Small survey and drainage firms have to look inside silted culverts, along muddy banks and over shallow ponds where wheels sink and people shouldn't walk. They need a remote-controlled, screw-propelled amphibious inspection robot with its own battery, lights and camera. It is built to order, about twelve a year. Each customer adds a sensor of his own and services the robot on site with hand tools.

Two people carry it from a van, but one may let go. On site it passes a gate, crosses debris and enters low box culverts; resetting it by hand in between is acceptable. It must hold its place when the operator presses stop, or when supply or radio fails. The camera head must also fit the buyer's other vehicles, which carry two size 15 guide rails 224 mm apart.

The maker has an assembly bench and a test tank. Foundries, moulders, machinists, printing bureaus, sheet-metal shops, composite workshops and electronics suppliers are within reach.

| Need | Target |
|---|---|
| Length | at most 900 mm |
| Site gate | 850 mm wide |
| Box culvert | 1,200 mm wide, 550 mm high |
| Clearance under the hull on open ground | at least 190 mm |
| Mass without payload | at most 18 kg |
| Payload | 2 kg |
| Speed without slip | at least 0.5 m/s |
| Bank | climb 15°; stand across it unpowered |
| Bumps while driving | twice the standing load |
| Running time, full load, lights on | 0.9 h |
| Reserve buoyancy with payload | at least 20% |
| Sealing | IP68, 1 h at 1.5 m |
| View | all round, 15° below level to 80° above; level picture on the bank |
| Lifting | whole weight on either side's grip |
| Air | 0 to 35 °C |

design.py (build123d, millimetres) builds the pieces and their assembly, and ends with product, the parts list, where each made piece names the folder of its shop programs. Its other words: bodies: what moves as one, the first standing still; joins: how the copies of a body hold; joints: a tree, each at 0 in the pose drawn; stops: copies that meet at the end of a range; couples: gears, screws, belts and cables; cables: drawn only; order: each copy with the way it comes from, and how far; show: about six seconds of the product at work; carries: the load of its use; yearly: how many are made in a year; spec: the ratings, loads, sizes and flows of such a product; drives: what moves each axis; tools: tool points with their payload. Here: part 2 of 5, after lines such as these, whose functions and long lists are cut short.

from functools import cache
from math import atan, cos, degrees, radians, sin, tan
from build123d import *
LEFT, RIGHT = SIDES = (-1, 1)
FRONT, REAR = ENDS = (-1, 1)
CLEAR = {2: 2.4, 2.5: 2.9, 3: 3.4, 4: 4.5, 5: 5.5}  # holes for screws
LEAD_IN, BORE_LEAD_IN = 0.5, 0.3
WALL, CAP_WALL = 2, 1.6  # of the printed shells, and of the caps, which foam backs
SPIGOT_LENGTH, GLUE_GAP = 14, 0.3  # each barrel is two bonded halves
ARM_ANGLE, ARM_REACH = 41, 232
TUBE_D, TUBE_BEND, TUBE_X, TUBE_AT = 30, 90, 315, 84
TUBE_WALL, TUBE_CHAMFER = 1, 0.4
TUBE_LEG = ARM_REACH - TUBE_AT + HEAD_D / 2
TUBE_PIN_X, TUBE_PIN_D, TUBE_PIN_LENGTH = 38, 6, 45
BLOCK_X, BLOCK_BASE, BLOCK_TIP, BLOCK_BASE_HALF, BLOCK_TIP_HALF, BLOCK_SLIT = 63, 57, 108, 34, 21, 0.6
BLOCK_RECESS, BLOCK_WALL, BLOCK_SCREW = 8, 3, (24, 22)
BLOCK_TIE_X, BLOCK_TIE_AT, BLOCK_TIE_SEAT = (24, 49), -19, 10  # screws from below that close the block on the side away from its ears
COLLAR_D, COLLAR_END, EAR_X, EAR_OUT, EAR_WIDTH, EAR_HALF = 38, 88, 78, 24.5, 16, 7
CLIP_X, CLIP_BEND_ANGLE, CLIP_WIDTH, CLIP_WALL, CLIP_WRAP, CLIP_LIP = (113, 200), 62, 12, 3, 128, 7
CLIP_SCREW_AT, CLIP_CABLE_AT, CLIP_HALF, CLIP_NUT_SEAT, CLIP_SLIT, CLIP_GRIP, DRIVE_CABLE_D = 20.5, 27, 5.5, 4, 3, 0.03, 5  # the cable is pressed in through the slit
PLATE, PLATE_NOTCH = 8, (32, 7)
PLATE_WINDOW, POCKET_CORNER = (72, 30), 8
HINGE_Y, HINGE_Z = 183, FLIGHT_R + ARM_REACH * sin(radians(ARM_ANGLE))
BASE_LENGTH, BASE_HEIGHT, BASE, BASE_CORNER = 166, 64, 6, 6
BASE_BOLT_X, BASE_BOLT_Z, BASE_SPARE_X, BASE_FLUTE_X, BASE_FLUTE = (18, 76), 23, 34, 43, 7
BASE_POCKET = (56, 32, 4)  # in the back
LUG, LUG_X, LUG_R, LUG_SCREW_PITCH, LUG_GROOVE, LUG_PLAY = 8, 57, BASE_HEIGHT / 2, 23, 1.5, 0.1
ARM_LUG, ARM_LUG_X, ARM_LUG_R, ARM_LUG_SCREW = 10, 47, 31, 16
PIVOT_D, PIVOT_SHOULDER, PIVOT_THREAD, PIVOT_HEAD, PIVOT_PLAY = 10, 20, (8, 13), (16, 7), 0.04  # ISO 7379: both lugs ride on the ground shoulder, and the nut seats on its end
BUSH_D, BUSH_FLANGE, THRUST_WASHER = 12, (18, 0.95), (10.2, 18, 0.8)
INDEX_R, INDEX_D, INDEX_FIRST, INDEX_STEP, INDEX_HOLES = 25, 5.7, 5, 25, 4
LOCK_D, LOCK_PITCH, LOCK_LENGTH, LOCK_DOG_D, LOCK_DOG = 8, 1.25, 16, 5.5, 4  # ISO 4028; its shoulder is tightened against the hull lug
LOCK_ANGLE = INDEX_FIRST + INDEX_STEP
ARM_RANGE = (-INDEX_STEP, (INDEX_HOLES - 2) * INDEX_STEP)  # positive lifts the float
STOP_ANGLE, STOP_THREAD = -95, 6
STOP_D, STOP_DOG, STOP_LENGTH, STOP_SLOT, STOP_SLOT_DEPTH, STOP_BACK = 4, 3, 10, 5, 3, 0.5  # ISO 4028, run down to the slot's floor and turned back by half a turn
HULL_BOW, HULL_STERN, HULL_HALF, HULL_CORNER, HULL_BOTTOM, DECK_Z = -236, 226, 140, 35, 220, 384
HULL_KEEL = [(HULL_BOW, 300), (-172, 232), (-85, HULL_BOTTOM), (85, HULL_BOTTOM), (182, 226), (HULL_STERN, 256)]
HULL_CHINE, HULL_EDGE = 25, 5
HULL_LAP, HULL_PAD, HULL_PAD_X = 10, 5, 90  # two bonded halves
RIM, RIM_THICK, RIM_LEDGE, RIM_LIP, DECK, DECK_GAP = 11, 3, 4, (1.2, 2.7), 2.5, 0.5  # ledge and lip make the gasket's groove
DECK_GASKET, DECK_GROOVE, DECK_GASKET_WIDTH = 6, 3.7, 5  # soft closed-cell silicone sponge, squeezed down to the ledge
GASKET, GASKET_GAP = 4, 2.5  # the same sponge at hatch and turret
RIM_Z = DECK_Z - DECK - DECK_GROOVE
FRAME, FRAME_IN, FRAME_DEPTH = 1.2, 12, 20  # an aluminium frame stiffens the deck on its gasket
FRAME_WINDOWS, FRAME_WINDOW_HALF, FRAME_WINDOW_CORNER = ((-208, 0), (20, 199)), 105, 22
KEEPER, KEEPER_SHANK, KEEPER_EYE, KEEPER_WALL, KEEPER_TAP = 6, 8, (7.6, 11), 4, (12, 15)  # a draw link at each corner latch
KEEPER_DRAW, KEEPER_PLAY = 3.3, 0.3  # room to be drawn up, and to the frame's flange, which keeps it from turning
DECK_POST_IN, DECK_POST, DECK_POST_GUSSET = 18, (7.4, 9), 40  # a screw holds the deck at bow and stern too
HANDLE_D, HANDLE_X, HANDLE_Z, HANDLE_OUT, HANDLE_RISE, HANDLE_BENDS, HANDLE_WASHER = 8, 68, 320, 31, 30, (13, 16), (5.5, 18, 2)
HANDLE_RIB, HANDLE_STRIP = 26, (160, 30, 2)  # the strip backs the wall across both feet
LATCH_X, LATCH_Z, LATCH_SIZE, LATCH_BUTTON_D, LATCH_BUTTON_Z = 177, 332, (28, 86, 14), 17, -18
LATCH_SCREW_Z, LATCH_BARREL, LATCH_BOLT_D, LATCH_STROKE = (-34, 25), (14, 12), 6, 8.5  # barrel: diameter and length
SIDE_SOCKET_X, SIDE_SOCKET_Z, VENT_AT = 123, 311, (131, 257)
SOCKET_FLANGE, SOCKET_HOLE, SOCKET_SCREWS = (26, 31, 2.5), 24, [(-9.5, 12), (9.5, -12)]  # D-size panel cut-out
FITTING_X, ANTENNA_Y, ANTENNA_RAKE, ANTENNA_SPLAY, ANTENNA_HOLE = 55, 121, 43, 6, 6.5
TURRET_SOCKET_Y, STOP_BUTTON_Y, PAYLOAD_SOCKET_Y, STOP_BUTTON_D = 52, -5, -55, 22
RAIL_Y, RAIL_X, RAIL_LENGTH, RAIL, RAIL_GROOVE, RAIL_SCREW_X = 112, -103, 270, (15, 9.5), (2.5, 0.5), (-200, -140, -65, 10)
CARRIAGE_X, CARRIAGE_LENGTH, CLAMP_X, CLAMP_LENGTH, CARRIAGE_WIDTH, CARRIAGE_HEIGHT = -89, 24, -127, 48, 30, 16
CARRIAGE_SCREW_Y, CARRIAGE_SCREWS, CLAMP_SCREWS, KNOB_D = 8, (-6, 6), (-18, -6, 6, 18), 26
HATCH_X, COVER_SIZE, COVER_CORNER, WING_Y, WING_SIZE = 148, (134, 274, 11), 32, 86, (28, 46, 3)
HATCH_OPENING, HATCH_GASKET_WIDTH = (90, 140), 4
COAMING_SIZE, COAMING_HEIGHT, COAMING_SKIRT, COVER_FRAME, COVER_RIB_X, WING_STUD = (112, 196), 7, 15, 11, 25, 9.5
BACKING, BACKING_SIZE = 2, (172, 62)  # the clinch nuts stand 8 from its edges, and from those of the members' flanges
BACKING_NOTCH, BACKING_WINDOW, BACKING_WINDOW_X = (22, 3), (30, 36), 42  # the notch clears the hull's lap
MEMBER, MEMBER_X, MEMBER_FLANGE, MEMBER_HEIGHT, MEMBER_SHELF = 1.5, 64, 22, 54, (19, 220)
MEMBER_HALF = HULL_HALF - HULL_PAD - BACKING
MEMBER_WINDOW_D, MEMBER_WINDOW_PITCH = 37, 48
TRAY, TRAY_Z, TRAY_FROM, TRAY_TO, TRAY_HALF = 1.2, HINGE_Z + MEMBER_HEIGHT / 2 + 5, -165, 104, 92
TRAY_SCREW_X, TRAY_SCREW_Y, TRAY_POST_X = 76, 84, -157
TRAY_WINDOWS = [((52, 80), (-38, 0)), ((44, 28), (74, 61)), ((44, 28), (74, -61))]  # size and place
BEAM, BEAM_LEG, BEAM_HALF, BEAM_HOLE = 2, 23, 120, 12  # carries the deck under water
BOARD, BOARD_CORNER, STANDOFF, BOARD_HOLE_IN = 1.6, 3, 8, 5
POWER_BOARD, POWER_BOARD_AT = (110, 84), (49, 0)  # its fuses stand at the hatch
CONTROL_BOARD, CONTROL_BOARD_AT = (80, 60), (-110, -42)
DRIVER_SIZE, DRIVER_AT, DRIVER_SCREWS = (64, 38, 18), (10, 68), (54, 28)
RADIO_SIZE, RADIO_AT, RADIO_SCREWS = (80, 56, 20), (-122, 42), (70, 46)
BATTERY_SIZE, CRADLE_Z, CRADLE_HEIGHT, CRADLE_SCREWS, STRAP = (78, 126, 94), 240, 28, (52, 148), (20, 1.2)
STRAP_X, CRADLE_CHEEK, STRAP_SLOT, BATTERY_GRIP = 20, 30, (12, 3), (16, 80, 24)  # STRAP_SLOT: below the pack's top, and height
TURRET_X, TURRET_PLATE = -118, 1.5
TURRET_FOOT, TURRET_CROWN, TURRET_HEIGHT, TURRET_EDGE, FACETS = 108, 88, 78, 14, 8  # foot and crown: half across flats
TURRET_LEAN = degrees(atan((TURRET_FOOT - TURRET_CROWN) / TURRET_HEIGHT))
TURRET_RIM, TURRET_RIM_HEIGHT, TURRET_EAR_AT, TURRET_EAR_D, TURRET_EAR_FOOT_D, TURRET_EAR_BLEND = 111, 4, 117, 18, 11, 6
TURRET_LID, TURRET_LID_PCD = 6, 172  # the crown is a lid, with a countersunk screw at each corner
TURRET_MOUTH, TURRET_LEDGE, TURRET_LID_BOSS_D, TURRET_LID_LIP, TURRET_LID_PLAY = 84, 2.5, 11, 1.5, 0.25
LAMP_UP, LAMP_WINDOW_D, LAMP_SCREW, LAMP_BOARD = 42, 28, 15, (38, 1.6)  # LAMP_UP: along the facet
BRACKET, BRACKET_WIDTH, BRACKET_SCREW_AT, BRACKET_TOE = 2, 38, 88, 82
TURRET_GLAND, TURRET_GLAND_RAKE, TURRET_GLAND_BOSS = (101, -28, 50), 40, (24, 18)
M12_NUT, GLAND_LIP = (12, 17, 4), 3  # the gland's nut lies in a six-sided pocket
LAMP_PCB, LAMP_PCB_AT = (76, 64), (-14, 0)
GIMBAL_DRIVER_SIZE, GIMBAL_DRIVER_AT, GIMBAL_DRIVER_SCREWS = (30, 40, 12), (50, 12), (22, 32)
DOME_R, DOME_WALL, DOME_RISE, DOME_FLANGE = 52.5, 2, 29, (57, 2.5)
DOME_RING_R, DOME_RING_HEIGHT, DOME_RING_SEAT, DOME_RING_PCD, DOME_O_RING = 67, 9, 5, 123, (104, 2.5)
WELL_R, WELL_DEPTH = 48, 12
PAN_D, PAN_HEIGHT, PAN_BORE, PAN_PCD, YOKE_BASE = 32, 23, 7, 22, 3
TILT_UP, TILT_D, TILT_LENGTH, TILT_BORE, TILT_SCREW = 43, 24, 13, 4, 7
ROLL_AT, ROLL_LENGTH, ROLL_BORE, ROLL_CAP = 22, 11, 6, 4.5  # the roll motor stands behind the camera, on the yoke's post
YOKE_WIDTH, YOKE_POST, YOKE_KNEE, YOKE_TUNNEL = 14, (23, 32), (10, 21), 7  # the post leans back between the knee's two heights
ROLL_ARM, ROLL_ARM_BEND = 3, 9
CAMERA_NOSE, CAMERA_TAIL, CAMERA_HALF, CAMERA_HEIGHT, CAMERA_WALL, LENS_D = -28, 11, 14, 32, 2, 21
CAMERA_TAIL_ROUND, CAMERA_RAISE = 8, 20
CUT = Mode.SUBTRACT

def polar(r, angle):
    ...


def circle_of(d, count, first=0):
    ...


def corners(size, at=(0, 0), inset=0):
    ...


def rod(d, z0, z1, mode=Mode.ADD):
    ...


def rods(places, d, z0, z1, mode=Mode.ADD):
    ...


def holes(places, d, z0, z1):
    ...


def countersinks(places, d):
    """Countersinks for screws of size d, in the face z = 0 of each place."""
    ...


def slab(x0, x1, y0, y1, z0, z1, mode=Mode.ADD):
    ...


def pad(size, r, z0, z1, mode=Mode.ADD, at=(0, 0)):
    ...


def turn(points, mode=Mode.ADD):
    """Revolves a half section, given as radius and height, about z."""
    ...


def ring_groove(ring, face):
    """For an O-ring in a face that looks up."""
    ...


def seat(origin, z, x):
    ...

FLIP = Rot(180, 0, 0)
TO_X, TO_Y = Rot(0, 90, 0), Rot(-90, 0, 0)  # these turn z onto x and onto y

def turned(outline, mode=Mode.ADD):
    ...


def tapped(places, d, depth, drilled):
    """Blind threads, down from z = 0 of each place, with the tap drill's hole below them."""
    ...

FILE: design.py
# ---------------------------------------------------------------- arms and hinges

TUBE_PATH = [(-TUBE_X, 0, -TUBE_LEG), (-TUBE_X, 0, 0), (TUBE_X, 0, 0), (TUBE_X, 0, -TUBE_LEG)]


def make_arm_tube():
    with BuildPart() as p:
        with BuildLine() as path:
            FilletPolyline(*TUBE_PATH, radius=TUBE_BEND)
        with BuildSketch(Plane(TUBE_PATH[0])):
            Circle(TUBE_D / 2)
            Circle(TUBE_D / 2 - TUBE_WALL, mode=CUT)
        sweep(path=path.line)
        chamfer(p.edges().filter_by(GeomType.CIRCLE).group_by(Axis.Z)[0].group_by(SortBy.RADIUS)[-1], TUBE_CHAMFER)
        holes([Pos(way * TUBE_X, 0, TUBE_AT - ARM_REACH) * TO_Y for way in ENDS], CLEAR[5], -TUBE_D, TUBE_D)
        holes([Pos(way * TUBE_PIN_X, 0, 0) * TO_Y for way in ENDS], TUBE_PIN_D, -TUBE_D, TUBE_D)
    return p.part


BLOCK_TIES = [Pos(way * x, 0, BLOCK_TIE_AT) * TO_Y for x in BLOCK_TIE_X for way in ENDS]


def make_block_half(upper):
    """Half of the faceted block, which screws squeeze on both sides of the tube. Origin on the tube's axis, z toward the hinge."""
    base, tip, slit = TUBE_AT - BLOCK_BASE, TUBE_AT - BLOCK_TIP, BLOCK_SLIT / 2
    pins = [Pos(way * TUBE_PIN_X, 0, 0) * TO_Y for way in ENDS]
    ears = [Pos(way * EAR_X, 0, EAR_OUT) * TO_Y for way in ENDS]
    inserts = [(way * BLOCK_SCREW[0], BLOCK_SCREW[1]) for way in ENDS]
    with BuildSketch() as outline:
        Polygon((-BLOCK_BASE_HALF, base), (-BLOCK_TIP_HALF, tip), (BLOCK_TIP_HALF, tip), (BLOCK_BASE_HALF, base), align=None)
        chamfer(outline.vertices().group_by(Axis.Y)[0], 3)
    with BuildSketch() as core:
        add(outline.sketch)
        offset(amount=-BLOCK_WALL, kind=Kind.INTERSECTION)
    with BuildPart() as room:
        extrude(Plane.YZ * core.sketch, BLOCK_X - BLOCK_RECESS - BLOCK_WALL, both=True)
        holes(pins, TUBE_PIN_D + 2 * BLOCK_WALL, 0, BLOCK_BASE_HALF)
        holes(inserts, 12, base - 13, base)
        holes(BLOCK_TIES, 11, 0, BLOCK_BASE_HALF)
        with Locations(*[(x, 0) for x, _ in inserts]):
            slab(-1, 1, 0, BLOCK_BASE_HALF, tip, base, CUT)
    with BuildPart() as p:
        extrude(Plane.YZ * outline.sketch, BLOCK_X, both=True)
        add(room.part, mode=CUT)
        for way in ENDS:
            extrude(Plane.YZ.offset(way * BLOCK_X) * core.sketch, BLOCK_RECESS, dir=(-way, 0, 0), mode=CUT)
            slab(way * (EAR_X - EAR_WIDTH / 2), way * (EAR_X + EAR_WIDTH / 2), -EAR_HALF, EAR_HALF, 0, EAR_OUT)
        rods(ears, EAR_WIDTH, -EAR_HALF, EAR_HALF)
        rods([TO_X], COLLAR_D, -COLLAR_END, COLLAR_END)
        with BuildPart(mode=CUT):  # the seat is relieved between the collars, which opens the hollow
            slab(-BLOCK_SCREW[0] + 6, BLOCK_SCREW[0] - 6, 0, 10, tip + BLOCK_WALL, base - BLOCK_WALL)
        holes([TO_X], TUBE_D, -COLLAR_END, COLLAR_END)
        slab(-COLLAR_END, COLLAR_END, -BLOCK_BASE, slit, -BLOCK_BASE, BLOCK_BASE, CUT)
        holes(ears, CLEAR[4], 0, EAR_HALF)
        holes(pins, TUBE_PIN_D + 0.1, 0, TUBE_PIN_LENGTH / 2 + 0.3)
        holes(inserts, 6, base - 10.5, base)
        if upper:
            holes(BLOCK_TIES, 4, 0, 8.5)
        else:
            holes(BLOCK_TIES, CLEAR[3], 0, BLOCK_TIE_SEAT)
            holes(BLOCK_TIES, 7.2, BLOCK_TIE_SEAT, BLOCK_BASE_HALF)
    return p.part


def make_cable_clip():
    """z along the tube, x toward the cable's eye, on which the jaws spring. The bore is crowned, to sit on the bend too."""
    r, half, screw = TUBE_D / 2, CLIP_WIDTH / 2, Pos(CLIP_SCREW_AT, 0, 0) * TO_Y
    with BuildPart() as p:
        with BuildSketch():
            Circle(r + CLIP_WALL)
            with PolarLocations(r + CLIP_LIP / 2, 2, 4 - CLIP_WRAP, 2 * (CLIP_WRAP - 4), endpoint=True):  # lips that lead the jaws over the tube
                RectangleRounded(CLIP_LIP, CLIP_WALL, 1)
            with Locations((CLIP_CABLE_AT / 2, 0)):
                RectangleRounded(CLIP_CABLE_AT + 2 * CLIP_HALF, 2 * CLIP_HALF, 4)
                Rectangle(CLIP_CABLE_AT, CLIP_SLIT, mode=CUT)
            with Locations((CLIP_CABLE_AT, 0)):
                Circle(DRIVE_CABLE_D / 2 + 0.15, mode=CUT)
            Polygon((0, 0), polar(2 * TUBE_D, CLIP_WRAP), polar(2 * TUBE_D, -CLIP_WRAP), align=None, mode=CUT)
        extrude(amount=half, both=True)
        turned([(r + 0.4, -half), (r - CLIP_GRIP, -1.5), (r - CLIP_GRIP, 1.5), (r + 0.4, half)], CUT)
        holes([screw], CLEAR[3], -r, r)
        holes([screw], 7, CLIP_HALF, r)
        with BuildSketch(Plane(screw * FLIP).offset(CLIP_NUT_SEAT)):  # pocket that holds the nut
            RegularPolygon(2.85, 6, major_radius=False)
        extrude(amount=r, mode=CUT)
    return p.part


ARM_PLATE_SCREWS = [(way * ARM_LUG_X, s * ARM_LUG_SCREW) for way in ENDS for s in SIDES]
BLOCK_SCREWS = [(way * BLOCK_SCREW[0], s * BLOCK_SCREW[1]) for way in ENDS for s in SIDES]


def make_arm_plate():
    with BuildPart() as p:
        with BuildSketch() as outline:
            Rectangle(2 * BLOCK_X, 2 * BLOCK_BASE_HALF)
            with Locations(*[(0, s * BLOCK_BASE_HALF) for s in SIDES]):
                RectangleRounded(PLATE_NOTCH[0], 2 * PLATE_NOTCH[1], 5.5, mode=CUT)
            RectangleRounded(*PLATE_WINDOW, POCKET_CORNER, mode=CUT)
        extrude(amount=PLATE)
        with Locations(*[(way * ARM_LUG_X, 0) for way in ENDS]):
            slab(-(ARM_LUG + LUG_PLAY) / 2, (ARM_LUG + LUG_PLAY) / 2, -BLOCK_X, BLOCK_X, PLATE - LUG_GROOVE, PLATE, CUT)
        holes(ARM_PLATE_SCREWS + BLOCK_SCREWS, CLEAR[5], 0, PLATE)
        countersinks([Pos(x, y) * FLIP for x, y in ARM_PLATE_SCREWS], 5)
    return p.part


ARM_LUG_FOOT = BLOCK_BASE - PLATE + LUG_GROOVE
ARM_LUG_TAP = (14, 18)  # thread and hole
LOCK_AT = polar(INDEX_R, LOCK_ANGLE + ARM_ANGLE)
STOP_SLACK = degrees((STOP_SLOT - STOP_D) / 2 / INDEX_R)
STOP_ARC = (STOP_ANGLE + ARM_ANGLE - ARM_RANGE[1] + STOP_SLACK, STOP_ANGLE + ARM_ANGLE - ARM_RANGE[0] - STOP_SLACK)


def lug_outline(r, foot):
    """Round about the pivot, with a straight foot at x = foot."""
    with BuildSketch() as outline:
        Circle(r)
        with Locations((foot / 2, 0)):
            Rectangle(abs(foot), 2 * r)
    return outline.sketch


def bore_through(d, thickness):
    """A reamed bore with a lead-in at each face."""
    r, half = d / 2, thickness / 2
    turned([(r + BORE_LEAD_IN, -half), (r, BORE_LEAD_IN - half), (r, half - BORE_LEAD_IN), (r + BORE_LEAD_IN, half)], CUT)


def make_arm_lug(face):
    """x runs down the arm. face: 1 or -1, the side of z that has the stop slot."""
    with BuildPart() as p:
        extrude(lug_outline(ARM_LUG_R, ARM_LUG_FOOT), ARM_LUG / 2, both=True)
        bore_through(BUSH_D, ARM_LUG)
        holes([LOCK_AT], LOCK_D, -ARM_LUG, ARM_LUG)
        with BuildSketch(Plane.XY.offset(ARM_LUG / 2)):
            SlotArc(Edge.make_circle(INDEX_R, start_angle=STOP_ARC[0], end_angle=STOP_ARC[1]), STOP_SLOT)
        extrude(amount=-STOP_SLOT_DEPTH, mode=CUT)
        tapped([Pos(ARM_LUG_FOOT, s * ARM_LUG_SCREW) * TO_X for s in SIDES], 5, *ARM_LUG_TAP)
        if face < 0:
            mirror(about=Plane.XY, mode=Mode.REPLACE)
    return p.part


LUG_FOOT = -(HINGE_Y - HULL_HALF - BASE + LUG_GROOVE)
LUG_TAP = (13, 16)  # thread and hole
INDEXES = [polar(INDEX_R, INDEX_FIRST + k * INDEX_STEP) for k in range(INDEX_HOLES)]
STOP_AT = polar(INDEX_R, STOP_ANGLE)
LUG_SCREWS = [k * LUG_SCREW_PITCH for k in (-1, 0, 1)]


def make_hull_lug():
    """x points away from the hull, y up."""
    with BuildPart() as p:
        extrude(lug_outline(LUG_R, LUG_FOOT), LUG / 2, both=True)
        bore_through(PIVOT_D, LUG)
        holes(INDEXES, INDEX_D, -LUG, LUG)
        holes([STOP_AT], STOP_THREAD, -LUG, LUG)
        tapped([Pos(LUG_FOOT, y) * Rot(0, -90, 0) for y in LUG_SCREWS], 4, *LUG_TAP)
    return p.part


BASE_BOLTS = [(way * x, s * BASE_BOLT_Z) for x in BASE_BOLT_X for way in ENDS for s in SIDES]
BASE_LUG_SCREWS = [(way * LUG_X, y) for way in ENDS for y in LUG_SCREWS]
BASE_SPARES = [(way * BASE_SPARE_X, y) for way in ENDS for y in LUG_SCREWS]


def make_hinge_base():
    with BuildPart() as p:
        pad((BASE_LENGTH, BASE_HEIGHT), BASE_CORNER, 0, BASE)
        with Locations(*[(way * LUG_X, 0) for way in ENDS]):
            slab(-(LUG + LUG_PLAY) / 2, (LUG + LUG_PLAY) / 2, -BASE_HEIGHT, BASE_HEIGHT, BASE - LUG_GROOVE, BASE, CUT)
        with Locations(*[(way * BASE_FLUTE_X, 0) for way in ENDS]):
            slab(-BASE_FLUTE / 2, BASE_FLUTE / 2, -BASE_HEIGHT, BASE_HEIGHT, BASE - LUG_GROOVE, BASE, CUT)
        pad(BASE_POCKET, POCKET_CORNER, 0, BASE_POCKET[2], CUT)
        holes(BASE_BOLTS, CLEAR[5], 0, BASE)
        holes(BASE_LUG_SCREWS + BASE_SPARES, CLEAR[4], 0, BASE)
        countersinks([Pos(x, y) * FLIP for x, y in BASE_LUG_SCREWS], 4)
    return p.part


def make_bush():
    with BuildPart() as p:
        rod(BUSH_D, -ARM_LUG + 0.5, 0)
        rod(BUSH_FLANGE[0], 0, BUSH_FLANGE[1])
        rod(PIVOT_D + 0.03, -ARM_LUG, ARM_LUG, CUT)
    return p.part


# ---------------------------------------------------------------- hull

def on_wall(side, x, z, depth=0):
    """A place on a side wall, depth inside its face: z points outward, y up."""
    return seat((x, side * (HULL_HALF - depth), z), (0, side, 0), (-side, 0, 0))


def hull_plan(inset, z):
    with BuildSketch(Plane.XY.offset(z)) as plan:
        with Locations(((HULL_BOW + HULL_STERN) / 2, 0)):
            RectangleRounded(HULL_STERN - HULL_BOW - 2 * inset, 2 * (HULL_HALF - inset), HULL_CORNER - inset)
    return plan.sketch


@cache
def hull_form(inset, top):
    """The hull's solid form, inset from its skin."""
    over = 30
    ends = [(x + (x - near[0]) * 0.2, z + (z - near[1]) * 0.2) for (x, z), near in ((HULL_KEEL[0], HULL_KEEL[1]), (HULL_KEEL[-1], HULL_KEEL[-2]))]
    with BuildPart() as p:
        extrude(hull_plan(inset, HULL_BOTTOM - 1), top - HULL_BOTTOM + 1)
        with BuildSketch(Plane.XZ) as side:
            Polygon((ends[0][0], DECK_Z + over), ends[0], *HULL_KEEL[1:-1], ends[1], (ends[1][0], DECK_Z + over), align=None)
            fillet(side.vertices().filter_by(lambda v: HULL_BOW < v.X < HULL_STERN), HULL_CHINE)
            if inset:
                offset(amount=-inset)
        extrude(amount=HULL_HALF + over, both=True, mode=Mode.INTERSECT)
        if inset < HULL_EDGE:
            keel = [e for e in p.edges() if e.center().Z < HULL_KEEL[0][1] + 10 and abs((e % 0.5).Z) < 0.99 and not (abs((e % 0.5).Y) > 0.999 and HULL_BOW + 20 < e.center().X < HULL_STERN - 20)]
            fillet(keel, HULL_EDGE - inset)
    return p.part


HANDLE_FEET = [on_wall(s, way * HANDLE_X, HANDLE_Z) for s in SIDES for way in ENDS]
LATCHES = [on_wall(s, way * LATCH_X, LATCH_Z) for s in SIDES for way in ENDS]
LATCH_SCREWS = [at * Pos(0, z) for at in LATCHES for z in LATCH_SCREW_Z]
LATCH_BOLTS = [at * Pos(0, LATCH_BUTTON_Z) for at in LATCHES]
DRIVE_SOCKETS = [on_wall(s, SIDE_SOCKET_X, SIDE_SOCKET_Z) for s in SIDES]
CHARGE_SOCKET = on_wall(LEFT, -SIDE_SOCKET_X, SIDE_SOCKET_Z)
VENT = on_wall(LEFT, *VENT_AT)
HINGE_BASES = [on_wall(s, 0, HINGE_Z) for s in SIDES]
TRAY_POSTS = [(TRAY_POST_X, s * TRAY_SCREW_Y) for s in SIDES]
CRADLE_POSTS = corners(CRADLE_SCREWS, (HATCH_X, 0))
DECK_POSTS = [(HULL_BOW + DECK_POST_IN, 0), (HULL_STERN - DECK_POST_IN, 0)]
KEEPERS = [(way * LATCH_X, s * (HULL_HALF - FRAME_IN - FRAME - KEEPER_PLAY - KEEPER / 2)) for s in SIDES for way in ENDS]
UNDER_FRAME = DECK_Z - DECK - FRAME


def deck_post(way):
    """Reaches under the frame's flange from the bow or stern wall, and up to the frame."""
    wall = HULL_BOW if way == FRONT else HULL_STERN
    far, knee = DECK_POST_IN + 4, DECK_Z - DECK - FRAME_DEPTH - 2
    near = far - DECK_POST[0]
    outline = [(1, knee), (near, knee), (near, UNDER_FRAME), (far, UNDER_FRAME), (far, knee - 4), (1, knee - DECK_POST_GUSSET)]
    with BuildPart() as p:
        with BuildSketch(Plane.XZ):
            Polygon(*[(wall - way * inset, z) for inset, z in outline][::way], align=None)
        extrude(amount=DECK_POST[1] / 2, both=True)
    return p.part


@cache
def hull_whole():
    with BuildPart() as room:
        add(hull_form(WALL, RIM_Z - RIM_THICK))
        with BuildPart(mode=CUT):  # thicker walls at the joint and behind hinges and handles
            slab(-HULL_LAP, HULL_LAP, -HULL_HALF, HULL_HALF, HULL_BOTTOM, DECK_Z)
            for s in SIDES:
                slab(-HULL_PAD_X, HULL_PAD_X, s * (HULL_HALF - HULL_PAD), s * HULL_HALF, HULL_BOTTOM, HINGE_Z + BASE_HEIGHT / 2 + 4)
                for way in ENDS:
                    slab(way * HANDLE_X - HANDLE_RIB / 2, way * HANDLE_X + HANDLE_RIB / 2, s * (HULL_HALF - HULL_PAD), s * HULL_HALF, HINGE_Z, DECK_Z)
            add(hull_form(HULL_PAD, DECK_Z), mode=CUT)
        holes(TRAY_POSTS, 11, HULL_BOTTOM, TRAY_Z)
        holes(CRADLE_POSTS, 11, HULL_BOTTOM, CRADLE_Z)
        extrude(hull_plan(RIM, RIM_Z - 10), 20)
        with BuildSketch(Plane.XY.offset(RIM_Z)):
            add(hull_plan(RIM_LEDGE, 0))
            add(hull_plan(RIM - RIM_LIP[0], 0), mode=CUT)
        extrude(amount=RIM_LIP[1])
        extrude(hull_plan(RIM_LEDGE, RIM_Z + RIM_LIP[1]), 10)
        extrude(hull_plan(WALL, RIM_Z + DECK_GROOVE), 10)
    with BuildPart() as p:
        add(hull_form(0, DECK_Z))
        add(room.part, mode=CUT)
        for way in ENDS:
            add(deck_post(way))
        holes(DECK_POSTS, 4, UNDER_FRAME - 8, UNDER_FRAME)
        holes(TRAY_POSTS, 5, TRAY_Z - 9, TRAY_Z)
        holes(CRADLE_POSTS, 5, CRADLE_Z - 9, CRADLE_Z)
        holes([at * Pos(x, y) for at in HINGE_BASES for x, y in BASE_BOLTS] + HANDLE_FEET, CLEAR[5], -HULL_PAD, 0)
        holes(LATCH_SCREWS, CLEAR[4], -HULL_PAD, 0)
        holes(LATCH_BOLTS, LATCH_BARREL[0] + 0.4, -HULL_PAD, 0)
        holes([*DRIVE_SOCKETS, CHARGE_SOCKET], SOCKET_HOLE, -HULL_PAD, 0)
        holes([at * Pos(x, y) for at in (*DRIVE_SOCKETS, CHARGE_SOCKET) for x, y in SOCKET_SCREWS], CLEAR[3], -HULL_PAD, 0)
        holes([VENT], 12.3, -HULL_PAD, 0)
    return p.part


def make_hull_half(way):
    """The front half carries the tongue of the lap, the rear half its rebate."""
    play = GLUE_GAP * (way == FRONT)
    with BuildPart() as ahead:
        add(hull_form(WALL + 0.2 + play, DECK_Z + 1))
        slab(0, HULL_LAP - play, -HULL_HALF, HULL_HALF, HULL_BOTTOM, DECK_Z + 1, Mode.INTERSECT)
        slab(HULL_BOW - 1, 0, -HULL_HALF - 1, HULL_HALF + 1, HULL_BOTTOM - 1, DECK_Z + 1)
    with BuildPart() as p:
        add(hull_whole())
        add(ahead.part, mode=Mode.INTERSECT if way == FRONT else CUT)
    return p.part


RAIL_SCREWS = [(x, s * RAIL_Y) for s in SIDES for x in RAIL_SCREW_X]
ANTENNAS = [(FITTING_X, s * ANTENNA_Y) for s in SIDES]
DECK_SOCKETS = [Pos(FITTING_X, y) * Rot(0, 0, 90) for y in (TURRET_SOCKET_Y, PAYLOAD_SOCKET_Y)]


def make_deck():
    with BuildPart() as p:
        extrude(hull_plan(WALL + DECK_GAP, 0), DECK)
        pad(grown(HATCH_OPENING, WALL + DECK_GAP), 8 + WALL + DECK_GAP, 0, DECK, CUT, (HATCH_X, 0))
        holes(RAIL_SCREWS + KEEPERS + DECK_POSTS, CLEAR[3], 0, DECK)
        countersinks([(x, y, DECK) for x, y in KEEPERS + DECK_POSTS], 3)
        holes(ANTENNAS, ANTENNA_HOLE, 0, DECK)
        holes([(FITTING_X, STOP_BUTTON_Y)], STOP_BUTTON_D + 0.3, 0, DECK)
        holes(DECK_SOCKETS, SOCKET_HOLE, 0, DECK)
        holes([at * Pos(x, y) for at in DECK_SOCKETS for x, y in SOCKET_SCREWS], CLEAR[3], 0, DECK)
    return p.part


def make_deck_gasket():
    middle = (RIM_LEDGE + RIM - RIM_LIP[0]) / 2
    with BuildPart() as p:
        extrude(hull_plan(middle - DECK_GASKET_WIDTH / 2, 0), DECK_GASKET)
        extrude(hull_plan(middle + DECK_GASKET_WIDTH / 2, 0), DECK_GASKET, mode=CUT)
    return p.part

FRAME_HALF, FRAME_ENDS = HULL_HALF - FRAME_IN, (HULL_BOW + FRAME_IN, HULL_STERN - FRAME_IN)  # the flanges' outer faces
FRAME_SIDE, FRAME_END_HALF = (HULL_BOW + HULL_CORNER, HULL_STERN - HULL_CORNER), HULL_HALF - HULL_CORNER  # how far they run


def frame_plan():
    """The flat part of the deck's frame, out to where its bends begin."""
    bow, stern, side = FRAME_ENDS[0] + 2 * FRAME, FRAME_ENDS[1] - 2 * FRAME, FRAME_HALF - 2 * FRAME
    right = [(stern, FRAME_END_HALF), (FRAME_SIDE[1], side), (FRAME_SIDE[0], side), (bow, FRAME_END_HALF)]
    with BuildSketch() as plan:
        Polygon(*right, *[(x, -y) for x, y in right[::-1]], align=None)
        for x0, x1 in FRAME_WINDOWS:
            with Locations(((x0 + x1) / 2, 0)):
                RectangleRounded(x1 - x0, 2 * FRAME_WINDOW_HALF, FRAME_WINDOW_CORNER, mode=CUT)
    return plan.sketch


def make_deck_frame():
    """Origin under the deck; z points down."""
    with BuildSketch() as section:  # of a flange whose outer face is at x = 0
        with Locations((-FRAME_DEPTH, FRAME_DEPTH)):
            RectangleRounded(2 * FRAME_DEPTH, 2 * FRAME_DEPTH, 2 * FRAME)
            RectangleRounded(2 * (FRAME_DEPTH - FRAME), 2 * (FRAME_DEPTH - FRAME), FRAME, mode=CUT)
        Rectangle(2 * FRAME, FRAME_DEPTH, align=(Align.MAX, Align.MIN), mode=Mode.INTERSECT)
    with BuildPart() as p:
        extrude(frame_plan(), FRAME)
        for way, x in zip(ENDS, FRAME_ENDS):
            extrude(Plane((x, 0, 0), (way, 0, 0), (0, -way, 0)) * section.sketch, FRAME_END_HALF, both=True)
        for s in SIDES:
            extrude(Plane((sum(FRAME_SIDE) / 2, s * FRAME_HALF, 0), (0, s, 0), (s, 0, 0)) * section.sketch, (FRAME_SIDE[1] - FRAME_SIDE[0]) / 2, both=True)
        holes(RAIL_SCREWS + KEEPERS + DECK_POSTS, CLEAR[3], 0, FRAME)
        holes(ANTENNAS, ANTENNA_HOLE, 0, FRAME)
    return p.part


KEEPER_TOP = UNDER_FRAME - KEEPER_DRAW - LATCH_Z - LATCH_BUTTON_Z


def keeper_outline():
    """The latch's bolt, at the origin, lies in the foot of the eye; y points up."""
    width, length = KEEPER_EYE
    with BuildSketch() as outline:
        Rectangle(KEEPER_SHANK, KEEPER_TOP, align=(Align.CENTER, Align.MIN))
        with Locations((0, (length - LATCH_BOLT_D) / 2)):
            SlotOverall(length + 2 * KEEPER_WALL, width + 2 * KEEPER_WALL, rotation=90)
            SlotOverall(length, width, rotation=90, mode=CUT)
        fillet(outline.vertices().filter_by(lambda v: length / 2 < v.Y < KEEPER_TOP - 1 and abs(abs(v.X) - KEEPER_SHANK / 2) < 0.01), KEEPER_WALL)
    return outline.sketch


def make_keeper():
    """Hangs slack from its screw while the bolt goes in. The screw then pulls it taut, and is turned only until the deck lies on its ledge, which takes about 50 N."""
    with BuildPart() as p:
        extrude(keeper_outline(), KEEPER)
        tapped([Pos(0, KEEPER_TOP, KEEPER / 2) * TO_Y], 3, *KEEPER_TAP)
    return p.part


BEAM_HOLES = [(-BEAM_HOLE, s * RAIL_Y) for s in SIDES]


def make_deck_beam():
    """An angle under the deck, beside the stop button and the sockets; the rails' last screws carry it. Origin at the heel."""
    with BuildPart() as p:
        with BuildSketch(Plane.XZ):
            with Locations((-BEAM_LEG, BEAM_LEG)):
                RectangleRounded(2 * BEAM_LEG, 2 * BEAM_LEG, 2 * BEAM)
                RectangleRounded(2 * (BEAM_LEG - BEAM), 2 * (BEAM_LEG - BEAM), BEAM, mode=CUT)
            Rectangle(2 * BEAM_LEG, 2 * BEAM_LEG, mode=Mode.INTERSECT)
        extrude(amount=BEAM_HALF, both=True)
        holes(BEAM_HOLES, CLEAR[3], 0, BEAM)
    return p.part


WINGS = [(0, s * WING_Y) for s in SIDES]
grown = lambda size, by: (size[0] + 2 * by, size[1] + 2 * by)


def hatch_land(z0, z1):
    """Where coaming and cover meet, with an ear for each latch."""
    pad((COAMING_SIZE[0], HATCH_OPENING[1] + COAMING_SIZE[0] - HATCH_OPENING[0]), 20, z0, z1)
    pad((20, COAMING_SIZE[1]), 8, z0, z1)


def make_coaming():
    with BuildPart() as p:
        hatch_land(0, COAMING_HEIGHT)
        pad(grown(HATCH_OPENING, WALL), 8 + WALL, -COAMING_SKIRT, 0)
        pad(HATCH_OPENING, 8, -COAMING_SKIRT, COAMING_HEIGHT, CUT)
        with BuildPart(mode=CUT):  # groove for the gasket
            pad(grown(HATCH_OPENING, 4.5 + HATCH_GASKET_WIDTH), 12.5 + HATCH_GASKET_WIDTH, COAMING_HEIGHT - GASKET_GAP, COAMING_HEIGHT)
            pad(grown(HATCH_OPENING, 3), 11, COAMING_HEIGHT - GASKET_GAP, COAMING_HEIGHT, CUT)
        holes(WINGS, 5, 0, COAMING_HEIGHT)
    return p.part


def make_hatch_gasket():
    with BuildPart() as p:
        pad(grown(HATCH_OPENING, 3.7 + HATCH_GASKET_WIDTH), 11.7 + HATCH_GASKET_WIDTH, 0, GASKET)
        pad(grown(HATCH_OPENING, 3.7), 11.7, 0, GASKET, CUT)
    return p.part


def make_hatch_cover():
    ceiling = COVER_SIZE[2] - WALL
    with BuildPart() as p:
        pad(COVER_SIZE, COVER_CORNER, 0.3, COVER_SIZE[2])
        chamfer(p.edges().group_by(Axis.Z)[-1], 2)
        pad(grown(COVER_SIZE, -WALL), COVER_CORNER - WALL, 0, ceiling, CUT)
        hatch_land(COAMING_HEIGHT, ceiling)
        pad(grown(HATCH_OPENING, -0.5), 7.5, -COVER_FRAME, ceiling)  # a deep frame locates the cover and keeps it flat on its gasket
        chamfer(p.edges().group_by(Axis.Z)[0], 0.8)
        pad(grown(HATCH_OPENING, -0.5 - WALL), 7.5 - WALL, -COVER_FRAME, ceiling, CUT)
        with GridLocations(0, HATCH_OPENING[1] / 4, 1, 3):  # ribs over the opening
            slab(WALL - HATCH_OPENING[0] / 2, HATCH_OPENING[0] / 2 - WALL, -0.75, 0.75, 0, ceiling)
        with GridLocations(2 * COVER_RIB_X, 0, 2, 1):  # and under the ends
            for s in SIDES:
                slab(-0.75, 0.75, s * WING_Y, s * (COVER_SIZE[1] / 2 - 1), 2, ceiling)
        holes(WINGS, CLEAR[4], 0, COVER_SIZE[2])
    return p.part


HANDLE_PATH = [(-HANDLE_X, 0, 0), (-HANDLE_X, 0, HANDLE_OUT), (-HANDLE_X, HANDLE_RISE, HANDLE_OUT), (HANDLE_X, HANDLE_RISE, HANDLE_OUT), (HANDLE_X, 0, HANDLE_OUT), (HANDLE_X, 0, 0)]
HANDLE_TAP, HANDLE_DRILL = 12, 16


def make_handle():
    with BuildPart() as p:
        with BuildLine() as path:
            FilletPolyline(*HANDLE_PATH, radius=HANDLE_BENDS + HANDLE_BENDS[::-1])
        with BuildSketch(Plane(HANDLE_PATH[0])):
            Circle(HANDLE_D / 2)
        sweep(path=path.line)
        tapped([Pos(way * HANDLE_X, 0) * FLIP for way in ENDS], 5, HANDLE_TAP, HANDLE_DRILL)
    return p.part


def make_handle_strip():
    """Lies inside the hull, under the heads of a handle's two screws."""
    with BuildPart() as p:
        pad(HANDLE_STRIP[:2], 6, 0, HANDLE_STRIP[2])
        holes([(way * HANDLE_X, 0) for way in ENDS], CLEAR[5], 0, HANDLE_STRIP[2])
    return p.part


CLINCH_HOLE, BLIND_THREAD = {3: 4.2, 4: 5.4, 5: 6.4}, 5.5
INNER_BOLTS, OUTER_BOLTS = BASE_BOLTS[:4], BASE_BOLTS[4:]


def make_backing_plate():
    with BuildPart() as p:
        pad(BACKING_SIZE, 5, 0, BACKING)
        for way in ENDS:
            pad(BACKING_WINDOW, 8, 0, BACKING, CUT, (way * BACKING_WINDOW_X, 0))
            pad((BACKING_NOTCH[0], 2 * BACKING_NOTCH[1]), 1, 0, BACKING, CUT, (0, way * BACKING_SIZE[1] / 2))
        pad((BACKING_NOTCH[0], BACKING_WINDOW[0]), 8, 0, BACKING, CUT)
        holes(INNER_BOLTS, CLINCH_HOLE[5], 0, BACKING)
        holes(OUTER_BOLTS, CLEAR[5], 0, BACKING)
    return p.part


MEMBER_TOP = TRAY_Z - HINGE_Z
MEMBER_WINDOWS = [k * MEMBER_WINDOW_PITCH for k in range(-2, 3)]
MEMBER_SIDE = BACKING_SIZE[1] / 2


def make_cross_member():
    """The web's back lies at x = 0; the end flanges and the shelf for the tray fold toward +x."""
    t = MEMBER
    with BuildPart() as p:
        with BuildSketch(Plane.XY.offset(-MEMBER_SIDE)):
            with Locations((MEMBER_FLANGE, 0)):
                RectangleRounded(2 * MEMBER_FLANGE, 2 * MEMBER_HALF, 2 * t)
                RectangleRounded(2 * (MEMBER_FLANGE - t), 2 * (MEMBER_HALF - t), t, mode=CUT)
            Rectangle(2 * MEMBER_FLANGE, 3 * MEMBER_HALF, mode=Mode.INTERSECT)
        extrude(amount=2 * MEMBER_SIDE)
        slab(0, t, -MEMBER_SHELF[1] / 2 - 2 * t, MEMBER_SHELF[1] / 2 + 2 * t, MEMBER_TOP - 3 * t, MEMBER_TOP, CUT)
        with BuildSketch(Plane.XZ):
            with Locations((MEMBER_SHELF[0], MEMBER_TOP / 2 - 10)):
                RectangleRounded(2 * MEMBER_SHELF[0], MEMBER_TOP + 20, 2 * t)
                RectangleRounded(2 * (MEMBER_SHELF[0] - t), MEMBER_TOP + 20 - 2 * t, t, mode=CUT)
            Rectangle(MEMBER_SHELF[0], MEMBER_TOP, align=Align.MIN, mode=Mode.INTERSECT)
        extrude(amount=MEMBER_SHELF[1] / 2, both=True)
        holes([Pos(0, y, 0) * TO_X for y in MEMBER_WINDOWS], MEMBER_WINDOW_D, 0, t)
        holes([Pos(BASE_BOLT_X[1] - MEMBER_X, 0, s * BASE_BOLT_Z) * TO_Y for s in SIDES], CLINCH_HOLE[5], MEMBER_HALF - t, MEMBER_HALF)
        holes([Pos(BASE_BOLT_X[1] - MEMBER_X, 0, s * BASE_BOLT_Z) * TO_Y for s in SIDES], CLINCH_HOLE[5], t - MEMBER_HALF, -MEMBER_HALF)
        holes([(TRAY_SCREW_X - MEMBER_X, s * TRAY_SCREW_Y) for s in SIDES], CLINCH_HOLE[4], MEMBER_TOP - t, MEMBER_TOP)
    return p.part


TRAY_SCREWS = corners((2 * TRAY_SCREW_X, 2 * TRAY_SCREW_Y))
TRAY_STANDOFFS = corners(POWER_BOARD, POWER_BOARD_AT, BOARD_HOLE_IN) + corners(CONTROL_BOARD, CONTROL_BOARD_AT, BOARD_HOLE_IN)
DRIVERS = [(DRIVER_AT[0], s * DRIVER_AT[1]) for s in SIDES]
UNIT_SCREWS = [point for at in DRIVERS for point in corners(DRIVER_SCREWS, at)] + corners(RADIO_SCREWS, RADIO_AT)


def make_tray():
    with BuildPart() as p:
        pad((TRAY_TO - TRAY_FROM, 2 * TRAY_HALF), 6, 0, TRAY, at=((TRAY_FROM + TRAY_TO) / 2, 0))
        pad(grown(POWER_BOARD, -14), 8, 0, TRAY, CUT, POWER_BOARD_AT)
        pad(grown(CONTROL_BOARD, -14), 8, 0, TRAY, CUT, CONTROL_BOARD_AT)
        pad(grown(RADIO_SIZE, -14), 8, 0, TRAY, CUT, RADIO_AT)
        for size, at in TRAY_WINDOWS:
            pad(size, 8, 0, TRAY, CUT, at)
        holes(TRAY_SCREWS + TRAY_POSTS, CLEAR[4], 0, TRAY)
        holes(TRAY_STANDOFFS, CLINCH_HOLE[3], 0, TRAY)
        holes(UNIT_SCREWS, CLEAR[3], 0, TRAY)
    return p.part


def make_board(size):
    with BuildPart() as p:
        pad(size, BOARD_CORNER, 0, BOARD)
        holes(corners(size, inset=BOARD_HOLE_IN), 3.2, 0, BOARD)
    return p.part


def make_cradle():
    """Two tall cheeks lead the pack in, and take the strap where a hand reaches it through the hatch."""
    inside, top = grown(BATTERY_SIZE, 0.5), WALL + BATTERY_SIZE[2]
    with BuildPart() as p:
        pad(grown(inside, WALL), 6, 0, CRADLE_HEIGHT)
        for way in ENDS:
            pad((14, CRADLE_SCREWS[1] + 14), 6, 0, WALL + 1.5, at=(way * CRADLE_SCREWS[0] / 2, 0))
        slab(STRAP_X - CRADLE_CHEEK / 2, STRAP_X + CRADLE_CHEEK / 2, -inside[1] / 2 - WALL, inside[1] / 2 + WALL, 0, top - 1)
        pad(inside, 4, WALL, top, CUT)
        chamfer(p.edges().filter_by(Axis.X).group_by(Axis.Z)[-1].filter_by(lambda edge: abs(edge.center().Y) < inside[1] / 2 + 1), 1)
        slab(STRAP_X - STRAP[0] / 2 - 1, STRAP_X + STRAP[0] / 2 + 1, -inside[1], inside[1], top - sum(STRAP_SLOT), top - STRAP_SLOT[0], CUT)
        pad(grown(inside, -12), 8, 0, WALL, CUT)
        holes(corners(CRADLE_SCREWS), CLEAR[4], 0, CRADLE_HEIGHT)
    return p.part


# ---------------------------------------------------------------- turret

def octagon(half_across, r, z=0):
    with BuildSketch(Plane.XY.offset(z)) as outline:
        RegularPolygon(half_across, FACETS, major_radius=False, rotation=180 / FACETS)
        fillet(outline.vertices(), r)
    return outline.sketch


def on_facet(k, depth=0):
    """The middle of a lamp's window, depth inside the skin: z points outward, y up the facet."""
    return Rot(0, 0, k * 360 / FACETS) * Pos(TURRET_FOOT, 0, 0) * Rot(0, -TURRET_LEAN, 0) * seat((-depth, 0, LAMP_UP), (1, 0, 0), (0, 1, 0))


TURRET_EARS = circle_of(2 * TURRET_EAR_AT, 4, 45)
LAMP_SCREWS = [(-LAMP_SCREW, LAMP_SCREW), (LAMP_SCREW, -LAMP_SCREW)]
GLAND_SEAT = Pos(*TURRET_GLAND) * Rot(0, 90 - TURRET_GLAND_RAKE, 0)
TURRET_WALL = WALL / cos(radians(TURRET_LEAN))
RING_SCREWS = circle_of(DOME_RING_PCD, 6, 20)
TURRET_SEAM, TURRET_LID_SCREWS = TURRET_HEIGHT - TURRET_LID, circle_of(TURRET_LID_PCD, FACETS, 180 / FACETS)
PAN_SCREWS = circle_of(PAN_PCD, 3, 60)


def turret_footprint():
    with BuildSketch() as outline:
        add(octagon(TURRET_RIM, TURRET_EDGE + 3))
        with PolarLocations(TURRET_EAR_AT - TURRET_EAR_D / 2, 4, 45):
            SlotCenterToCenter(TURRET_EAR_D, TURRET_EAR_D)
        for way in (1, -1):  # blends the ears into the rim
            offset(amount=way * TURRET_EAR_BLEND)
        with Locations(*TURRET_EARS):
            Circle(CLEAR[4] / 2, mode=CUT)
    return outline.sketch


def turret_section(z, depth=0):
    """The turret's outline at that height, depth inside its skin."""
    return octagon(TURRET_FOOT - z * tan(radians(TURRET_LEAN)) - depth / cos(radians(TURRET_LEAN)), TURRET_EDGE - depth, z)


def make_turret_shell():
    top = TURRET_SEAM
    with BuildPart() as room:
        loft([turret_section(z, WALL) for z in (-1, top - TURRET_LEDGE)], ruled=True)
        extrude(octagon(TURRET_MOUTH, TURRET_EDGE, top - 2 * TURRET_LEDGE), 2 * TURRET_LEDGE)
        holes(TURRET_LID_SCREWS, TURRET_LID_BOSS_D, top - 9, top)
    with BuildPart() as p:
        loft([turret_section(z) for z in (0, top)], ruled=True)
        extrude(turret_footprint(), TURRET_RIM_HEIGHT)
        rods(TURRET_EARS, TURRET_EAR_FOOT_D, -GASKET_GAP, 0)
        holes(TURRET_EARS, CLEAR[4], -GASKET_GAP, 0)
        rods([GLAND_SEAT], TURRET_GLAND_BOSS[0], -TURRET_GLAND_BOSS[1], 0)
        add(room.part, mode=CUT)
        holes(TURRET_LID_SCREWS, 4, top - 7.5, top)
        holes([on_facet(k) for k in range(FACETS)], LAMP_WINDOW_D, -WALL - 1, 1)
        holes([on_facet(k) * Pos(x, y) for k in range(FACETS) for x, y in LAMP_SCREWS], CLEAR[3], -WALL - 1, 1)
        with BuildSketch(Plane(GLAND_SEAT * FLIP).offset(GLAND_LIP)):
            RegularPolygon(M12_NUT[1] / 2 + 0.25, 6, major_radius=False)
        extrude(amount=TURRET_GLAND_BOSS[1] + 6, mode=CUT)
        holes([GLAND_SEAT], M12_NUT[0] + 0.4, -GLAND_LIP, 0)
    return p.part


def make_turret_lid():
    """Carries the gimbal in its well, and the dome. A lip centres it in the shell, whose origin it shares."""
    top, lip, foot = TURRET_HEIGHT, TURRET_MOUTH - TURRET_LID_PLAY, TURRET_SEAM - WALL
    with BuildPart() as room:
        extrude(octagon(lip - TURRET_LID_LIP, TURRET_EDGE - TURRET_LID_LIP, foot), TURRET_LID)
        rod(2 * DOME_FLANGE[0], top - 4.5, top, CUT)
        holes(TURRET_LID_SCREWS, TURRET_LID_BOSS_D, TURRET_SEAM, top)
    with BuildPart() as p:
        loft([turret_section(z) for z in (TURRET_SEAM, top)], ruled=True)
        fillet(p.edges().group_by(Axis.Z)[-1], 3)
        extrude(octagon(lip, TURRET_EDGE, foot), WALL)
        holes(TURRET_LID_SCREWS, TURRET_LID_BOSS_D + 2 * TURRET_LID_PLAY, foot, TURRET_SEAM)
        add(room.part, mode=CUT)
        rod(2 * (WELL_R + WALL), top - WELL_DEPTH - 3, top)
        rods(RING_SCREWS, 9, top - 9, top)
        rod(2 * WELL_R, top - WELL_DEPTH, top, CUT)
        rod(PAN_BORE + 3, 0, top, CUT)
        holes(PAN_SCREWS, CLEAR[2.5], 0, top)
        holes([(PAN_PCD / 2, 0)], 4, 0, top)  # for the pan motor's lead
        ring_groove(DOME_O_RING, top)
        holes(RING_SCREWS, 4, top - 7.5, top)
        holes(TURRET_LID_SCREWS, CLEAR[3], TURRET_SEAM, top)
        countersinks([(x, y, top) for x, y in TURRET_LID_SCREWS], 3)
    return p.part


def make_turret_gasket():
    with BuildPart() as p:
        extrude(octagon(TURRET_RIM, TURRET_EDGE + 3), GASKET)
        extrude(octagon(TURRET_FOOT - TURRET_WALL - 0.5, TURRET_EDGE - WALL), GASKET, mode=CUT)
    return p.part


CARRIAGE_HOLES = [(at + x - TURRET_X, s * (RAIL_Y + CARRIAGE_SCREW_Y)) for s in SIDES for at, xs in ((CLAMP_X, CLAMP_SCREWS), (CARRIAGE_X, CARRIAGE_SCREWS)) for x in xs]
BRACKET_SCREWS = circle_of(2 * BRACKET_SCREW_AT, FACETS)
TURRET_STANDOFFS = corners(LAMP_PCB, LAMP_PCB_AT, BOARD_HOLE_IN)


def make_turret_plate():
    first, last = CARRIAGE_HOLES[0][0], CARRIAGE_HOLES[-1][0]
    with BuildPart() as p:
        extrude(turret_footprint(), TURRET_PLATE)
        pad((last - first + 12, 2 * (RAIL_Y + CARRIAGE_SCREW_Y + 5)), 5, 0, TURRET_PLATE, at=((first + last) / 2, 0))
        holes(CARRIAGE_HOLES + BRACKET_SCREWS + corners(GIMBAL_DRIVER_SCREWS, GIMBAL_DRIVER_AT), CLEAR[3], 0, TURRET_PLATE)
        holes(TURRET_STANDOFFS, CLINCH_HOLE[3], 0, TURRET_PLATE)
    return p.part


BRACKET_DEPTH = WALL + LAMP_BOARD[1]
BRACKET_HEEL = TURRET_FOOT - BRACKET_DEPTH / cos(radians(TURRET_LEAN)) + GASKET_GAP * tan(radians(TURRET_LEAN))
BRACKET_LAMP = LAMP_UP - BRACKET_DEPTH * tan(radians(TURRET_LEAN)) + GASKET_GAP / cos(radians(TURRET_LEAN))  # heel to the lamp's middle
BRACKET_LENGTH = BRACKET_LAMP + LAMP_BOARD[0] / 2 + 1


def make_lamp_bracket():
    """Carries a lamp's heat down to the turret plate. Origin at the heel; the foot points to -x."""
    t, foot = BRACKET, BRACKET_HEEL - BRACKET_TOE
    face = Rot(0, -TURRET_LEAN, 0)
    lean = lambda depth, up: tuple((face * Pos(-depth, 0, up)).position)[::2]
    inner = t * tan(radians(45 + TURRET_LEAN / 2))
    with BuildPart() as p:
        with BuildSketch(Plane.XZ) as side:
            Polygon((-foot, 0), (0, 0), lean(0, BRACKET_LENGTH), lean(t, BRACKET_LENGTH), (-inner, t), (-foot, t), align=None)
            fillet(side.vertices().sort_by_distance((-inner, t))[0], t)
            fillet(side.vertices().sort_by_distance((0, 0))[0], 2 * t)
        extrude(amount=BRACKET_WIDTH / 2, both=True)
        holes([(BRACKET_SCREW_AT - BRACKET_HEEL, 0)], 3, 0, t)
        holes([face * Pos(0, x, BRACKET_LAMP + y) * TO_X for x, y in LAMP_SCREWS], 3, -t, 0)
    return p.part


def make_dome_ring():
    bore, flange = DOME_R + 0.3, DOME_FLANGE[0] + 0.3
    with BuildPart() as p:
        turn([(bore, DOME_FLANGE[1]), (bore, DOME_RING_HEIGHT), (bore + 3, DOME_RING_HEIGHT), (flange + 0.7, DOME_RING_SEAT), (DOME_RING_R - 2, DOME_RING_SEAT), (DOME_RING_R, DOME_RING_SEAT - 2), (DOME_RING_R, 0), (flange, 0), (flange, DOME_FLANGE[1])])
        holes(RING_SCREWS, CLEAR[3], 0, DOME_RING_HEIGHT)
    return p.part


YOKE_Z = TURRET_HEIGHT - WELL_DEPTH + PAN_HEIGHT
YOKE_RISE = TURRET_HEIGHT + TILT_UP - YOKE_Z
YOKE_SIDE = CAMERA_HALF + TILT_LENGTH
TILT_SCREWS = [(0, -TILT_SCREW), (0, TILT_SCREW)]
ROLL_BACK, ROLL_ARM_FACE = ROLL_AT + ROLL_LENGTH, ROLL_AT - ROLL_ARM
PAN_MOTOR, ROLL_MOTOR_SIZE, TILT_MOTOR_SIZE = (PAN_D, PAN_HEIGHT, PAN_BORE, PAN_SCREWS, 2.5), (TILT_D, ROLL_LENGTH, ROLL_BORE, TILT_SCREWS, 2), (TILT_D, TILT_LENGTH, TILT_BORE, TILT_SCREWS, 2)


def make_yoke():
    """Turns on the pan motor; the cap on its post carries the roll motor."""
    (front, back), far, half = YOKE_POST, ROLL_BACK + ROLL_CAP, YOKE_WIDTH / 2
    cap = Pos(ROLL_BACK, 0, YOKE_RISE) * TO_X
    screws = [cap * Rot(0, 0, 90) * Pos(x, y) for x, y in TILT_SCREWS]
    with BuildPart() as p:
        with BuildSketch(Plane.XZ) as post:
            Polygon((0, 0), (back, 0), (back, YOKE_KNEE[0]), (far, YOKE_KNEE[1]), (far, YOKE_RISE), (front, YOKE_RISE), (front, YOKE_BASE), (0, YOKE_BASE), align=None)
            fillet(post.vertices().filter_by(lambda v: v.X > 1 and v.Y < YOKE_BASE + 1), YOKE_BASE + 1)
        extrude(amount=half, both=True)
        rod(PAN_D, 0, YOKE_BASE)
        holes([cap], TILT_D + 1.5, -ROLL_LENGTH, 0)
        with Locations(cap):
            add(make_puck(TILT_D + 2, ROLL_CAP, 3.5))
        slab(PAN_D / 2, far, -YOKE_TUNNEL / 2, YOKE_TUNNEL / 2, YOKE_BASE + 1, YOKE_BASE + 1 + YOKE_TUNNEL, CUT)  # the leads' way
        slab(front + WALL, back - 1, -YOKE_TUNNEL / 2, YOKE_TUNNEL / 2, YOKE_BASE + 1, YOKE_RISE, CUT)  # and up to the roll motor
        rod(PAN_BORE, 0, YOKE_BASE, CUT)
        holes(PAN_SCREWS, CLEAR[2.5], 0, YOKE_BASE)
        holes([cap], ROLL_BORE + 1, 0, ROLL_CAP)
        holes(screws, CLEAR[2], 0, ROLL_CAP)
        holes(screws, 4.4, ROLL_CAP - 2, ROLL_CAP)
    return p.part


def make_roll_arm():
    """Runs from the roll motor round to the tilt motor. Origin where their axes cross."""
    back, side = Pos(ROLL_ARM_FACE, 0, 0) * TO_X * Rot(0, 0, 90), Pos(0, -YOKE_SIDE, 0) * Rot(90, 0, 0)
    with BuildPart() as p:
        with BuildSketch():
            RectangleRounded(2 * ROLL_AT, 2 * (YOKE_SIDE + ROLL_ARM), ROLL_ARM_BEND + ROLL_ARM)
            RectangleRounded(2 * ROLL_ARM_FACE, 2 * YOKE_SIDE, ROLL_ARM_BEND, mode=CUT)
            Rectangle(2 * ROLL_AT, 2 * YOKE_SIDE, align=(Align.MIN, Align.MAX), mode=Mode.INTERSECT)
        extrude(amount=YOKE_WIDTH / 2, both=True)
        rods([back, side], TILT_D, 0, ROLL_ARM)
        holes([at * Pos(x, y) for at in (back, side) for x, y in TILT_SCREWS], CLEAR[2], 0, ROLL_ARM)
        holes([side], TILT_BORE, 0, ROLL_ARM)
        with BuildSketch(Plane.YZ.offset(ROLL_ARM_FACE)):  # the leads' way, out of the roll motor
            with Locations((-ROLL_BORE / 2, 0)):
                SlotCenterToCenter(ROLL_BORE, ROLL_BORE)
        extrude(amount=ROLL_ARM, mode=CUT)
        slab(ROLL_ARM_FACE - 4, ROLL_AT, -YOKE_SIDE - ROLL_ARM, ROLL_ARM_BEND - YOKE_SIDE, -2.5, 2.5, CUT)  # and through the bend
    return p.part


MODULE_SCREWS = [Pos(x, CAMERA_HALF, 0) * TO_Y for x in (-8, 5)]


def make_camera_housing():
    """Origin on the tilt axis; the lens looks to -x."""
    with BuildPart() as p:
        with BuildSketch(Plane.YZ.offset(CAMERA_NOSE)):
            RectangleRounded(2 * CAMERA_HALF, CAMERA_HEIGHT, 6)
        extrude(amount=CAMERA_TAIL - CAMERA_NOSE)
        fillet(p.edges().group_by(Axis.X)[0], 2.5)
        with BuildSketch(Plane.XZ):  # the tail is rounded, to swing past the roll arm
            with Locations((CAMERA_TAIL, 0)):
                RectangleRounded(2 * (CAMERA_TAIL - CAMERA_NOSE), CAMERA_HEIGHT + 0.4, CAMERA_TAIL_ROUND, align=(Align.MAX, Align.CENTER))
        extrude(amount=2 * CAMERA_HALF, both=True, mode=Mode.INTERSECT)
        with BuildSketch(Plane.YZ.offset(CAMERA_NOSE + CAMERA_WALL)):
            RectangleRounded(2 * (CAMERA_HALF - CAMERA_WALL), CAMERA_HEIGHT - 2 * CAMERA_WALL, 4)
        extrude(amount=CAMERA_TAIL - CAMERA_NOSE, mode=CUT)
        holes([TO_X], LENS_D + 0.5, CAMERA_NOSE, 0)
        holes([Pos(x, 0, z) * TO_Y for x, z in TILT_SCREWS], CLEAR[2], -CAMERA_HALF, 0)
        holes([Pos(x, 0, z) * TO_Y for x, z in TILT_SCREWS], 4.5, 0, CAMERA_HALF)  # for the driver
        holes([TO_Y], TILT_BORE, -CAMERA_HALF, 0)
        holes(MODULE_SCREWS, CLEAR[2], -CAMERA_WALL, 0)
    return p.part


# ---------------------------------------------------------------- bought units

def make_puck(d, height, edge):
    with BuildPart() as p:
        rod(d, 0, height)
        fillet(p.edges().group_by(Axis.Z)[-1], edge)
    return p.part


def make_gimbal_stator(d, height, bore, screws, size):
    with BuildPart() as p:
        rod(d, 0, height * 0.55)
        rod(bore + 3.06, 0, height, CUT)
        holes(screws, size, 0, 5)
    return p.part


def make_gimbal_rotor(d, height, bore, screws, size):
    with BuildPart() as p:
        rod(d, height * 0.55 + 0.1, height)
        rod(bore + 3, 0.5, height)
        rod(bore, 0, height, CUT)
        holes(screws, size, height - 4.5, height)
    return p.part


def make_camera_module():
    inner = CAMERA_HALF - CAMERA_WALL
    with BuildPart() as p:
        slab(-12, CAMERA_TAIL - 2, 4 - inner, inner, -10, 10)
        rods([TO_X], 15, -16, -12)
        rods([TO_X], LENS_D, CAMERA_NOSE + 1.5, -15)
        holes([TO_X], LENS_D - 4, CAMERA_NOSE, CAMERA_NOSE + 2.5)
        holes(MODULE_SCREWS, 2, -CAMERA_WALL - 5, 0)
    return p.part


def make_dome():
    with BuildPart() as p:
        with BuildSketch(Plane.XZ):
            with BuildLine():
                inner = DOME_R - DOME_WALL
                Polyline((inner, DOME_RISE), (inner, 0), (DOME_FLANGE[0], 0), DOME_FLANGE, (DOME_R, DOME_FLANGE[1]), (DOME_R, DOME_RISE))
                CenterArc((0, DOME_RISE), DOME_R, 0, 90)
                CenterArc((0, DOME_RISE), inner, 0, 90)
                Line((0, DOME_RISE + inner), (0, DOME_RISE + DOME_R))
            make_face()
        revolve(axis=Axis.Z)
    return p.part


def make_lamp():
    size, thick = LAMP_BOARD
    with BuildPart() as p:
        slab(-size / 2, size / 2, -size / 2, size / 2, -thick, 0)
        slab(size / 2, size / 2 + 8, -6, 6, -thick, 0)
        slab(size / 2 + 1.5, size / 2 + 7.5, -4, 4, -thick - 6, -thick)
        rod(LAMP_WINDOW_D - 0.4, 0, 1.4)
        holes(LAMP_SCREWS, CLEAR[3], -thick, 0)
    return p.part
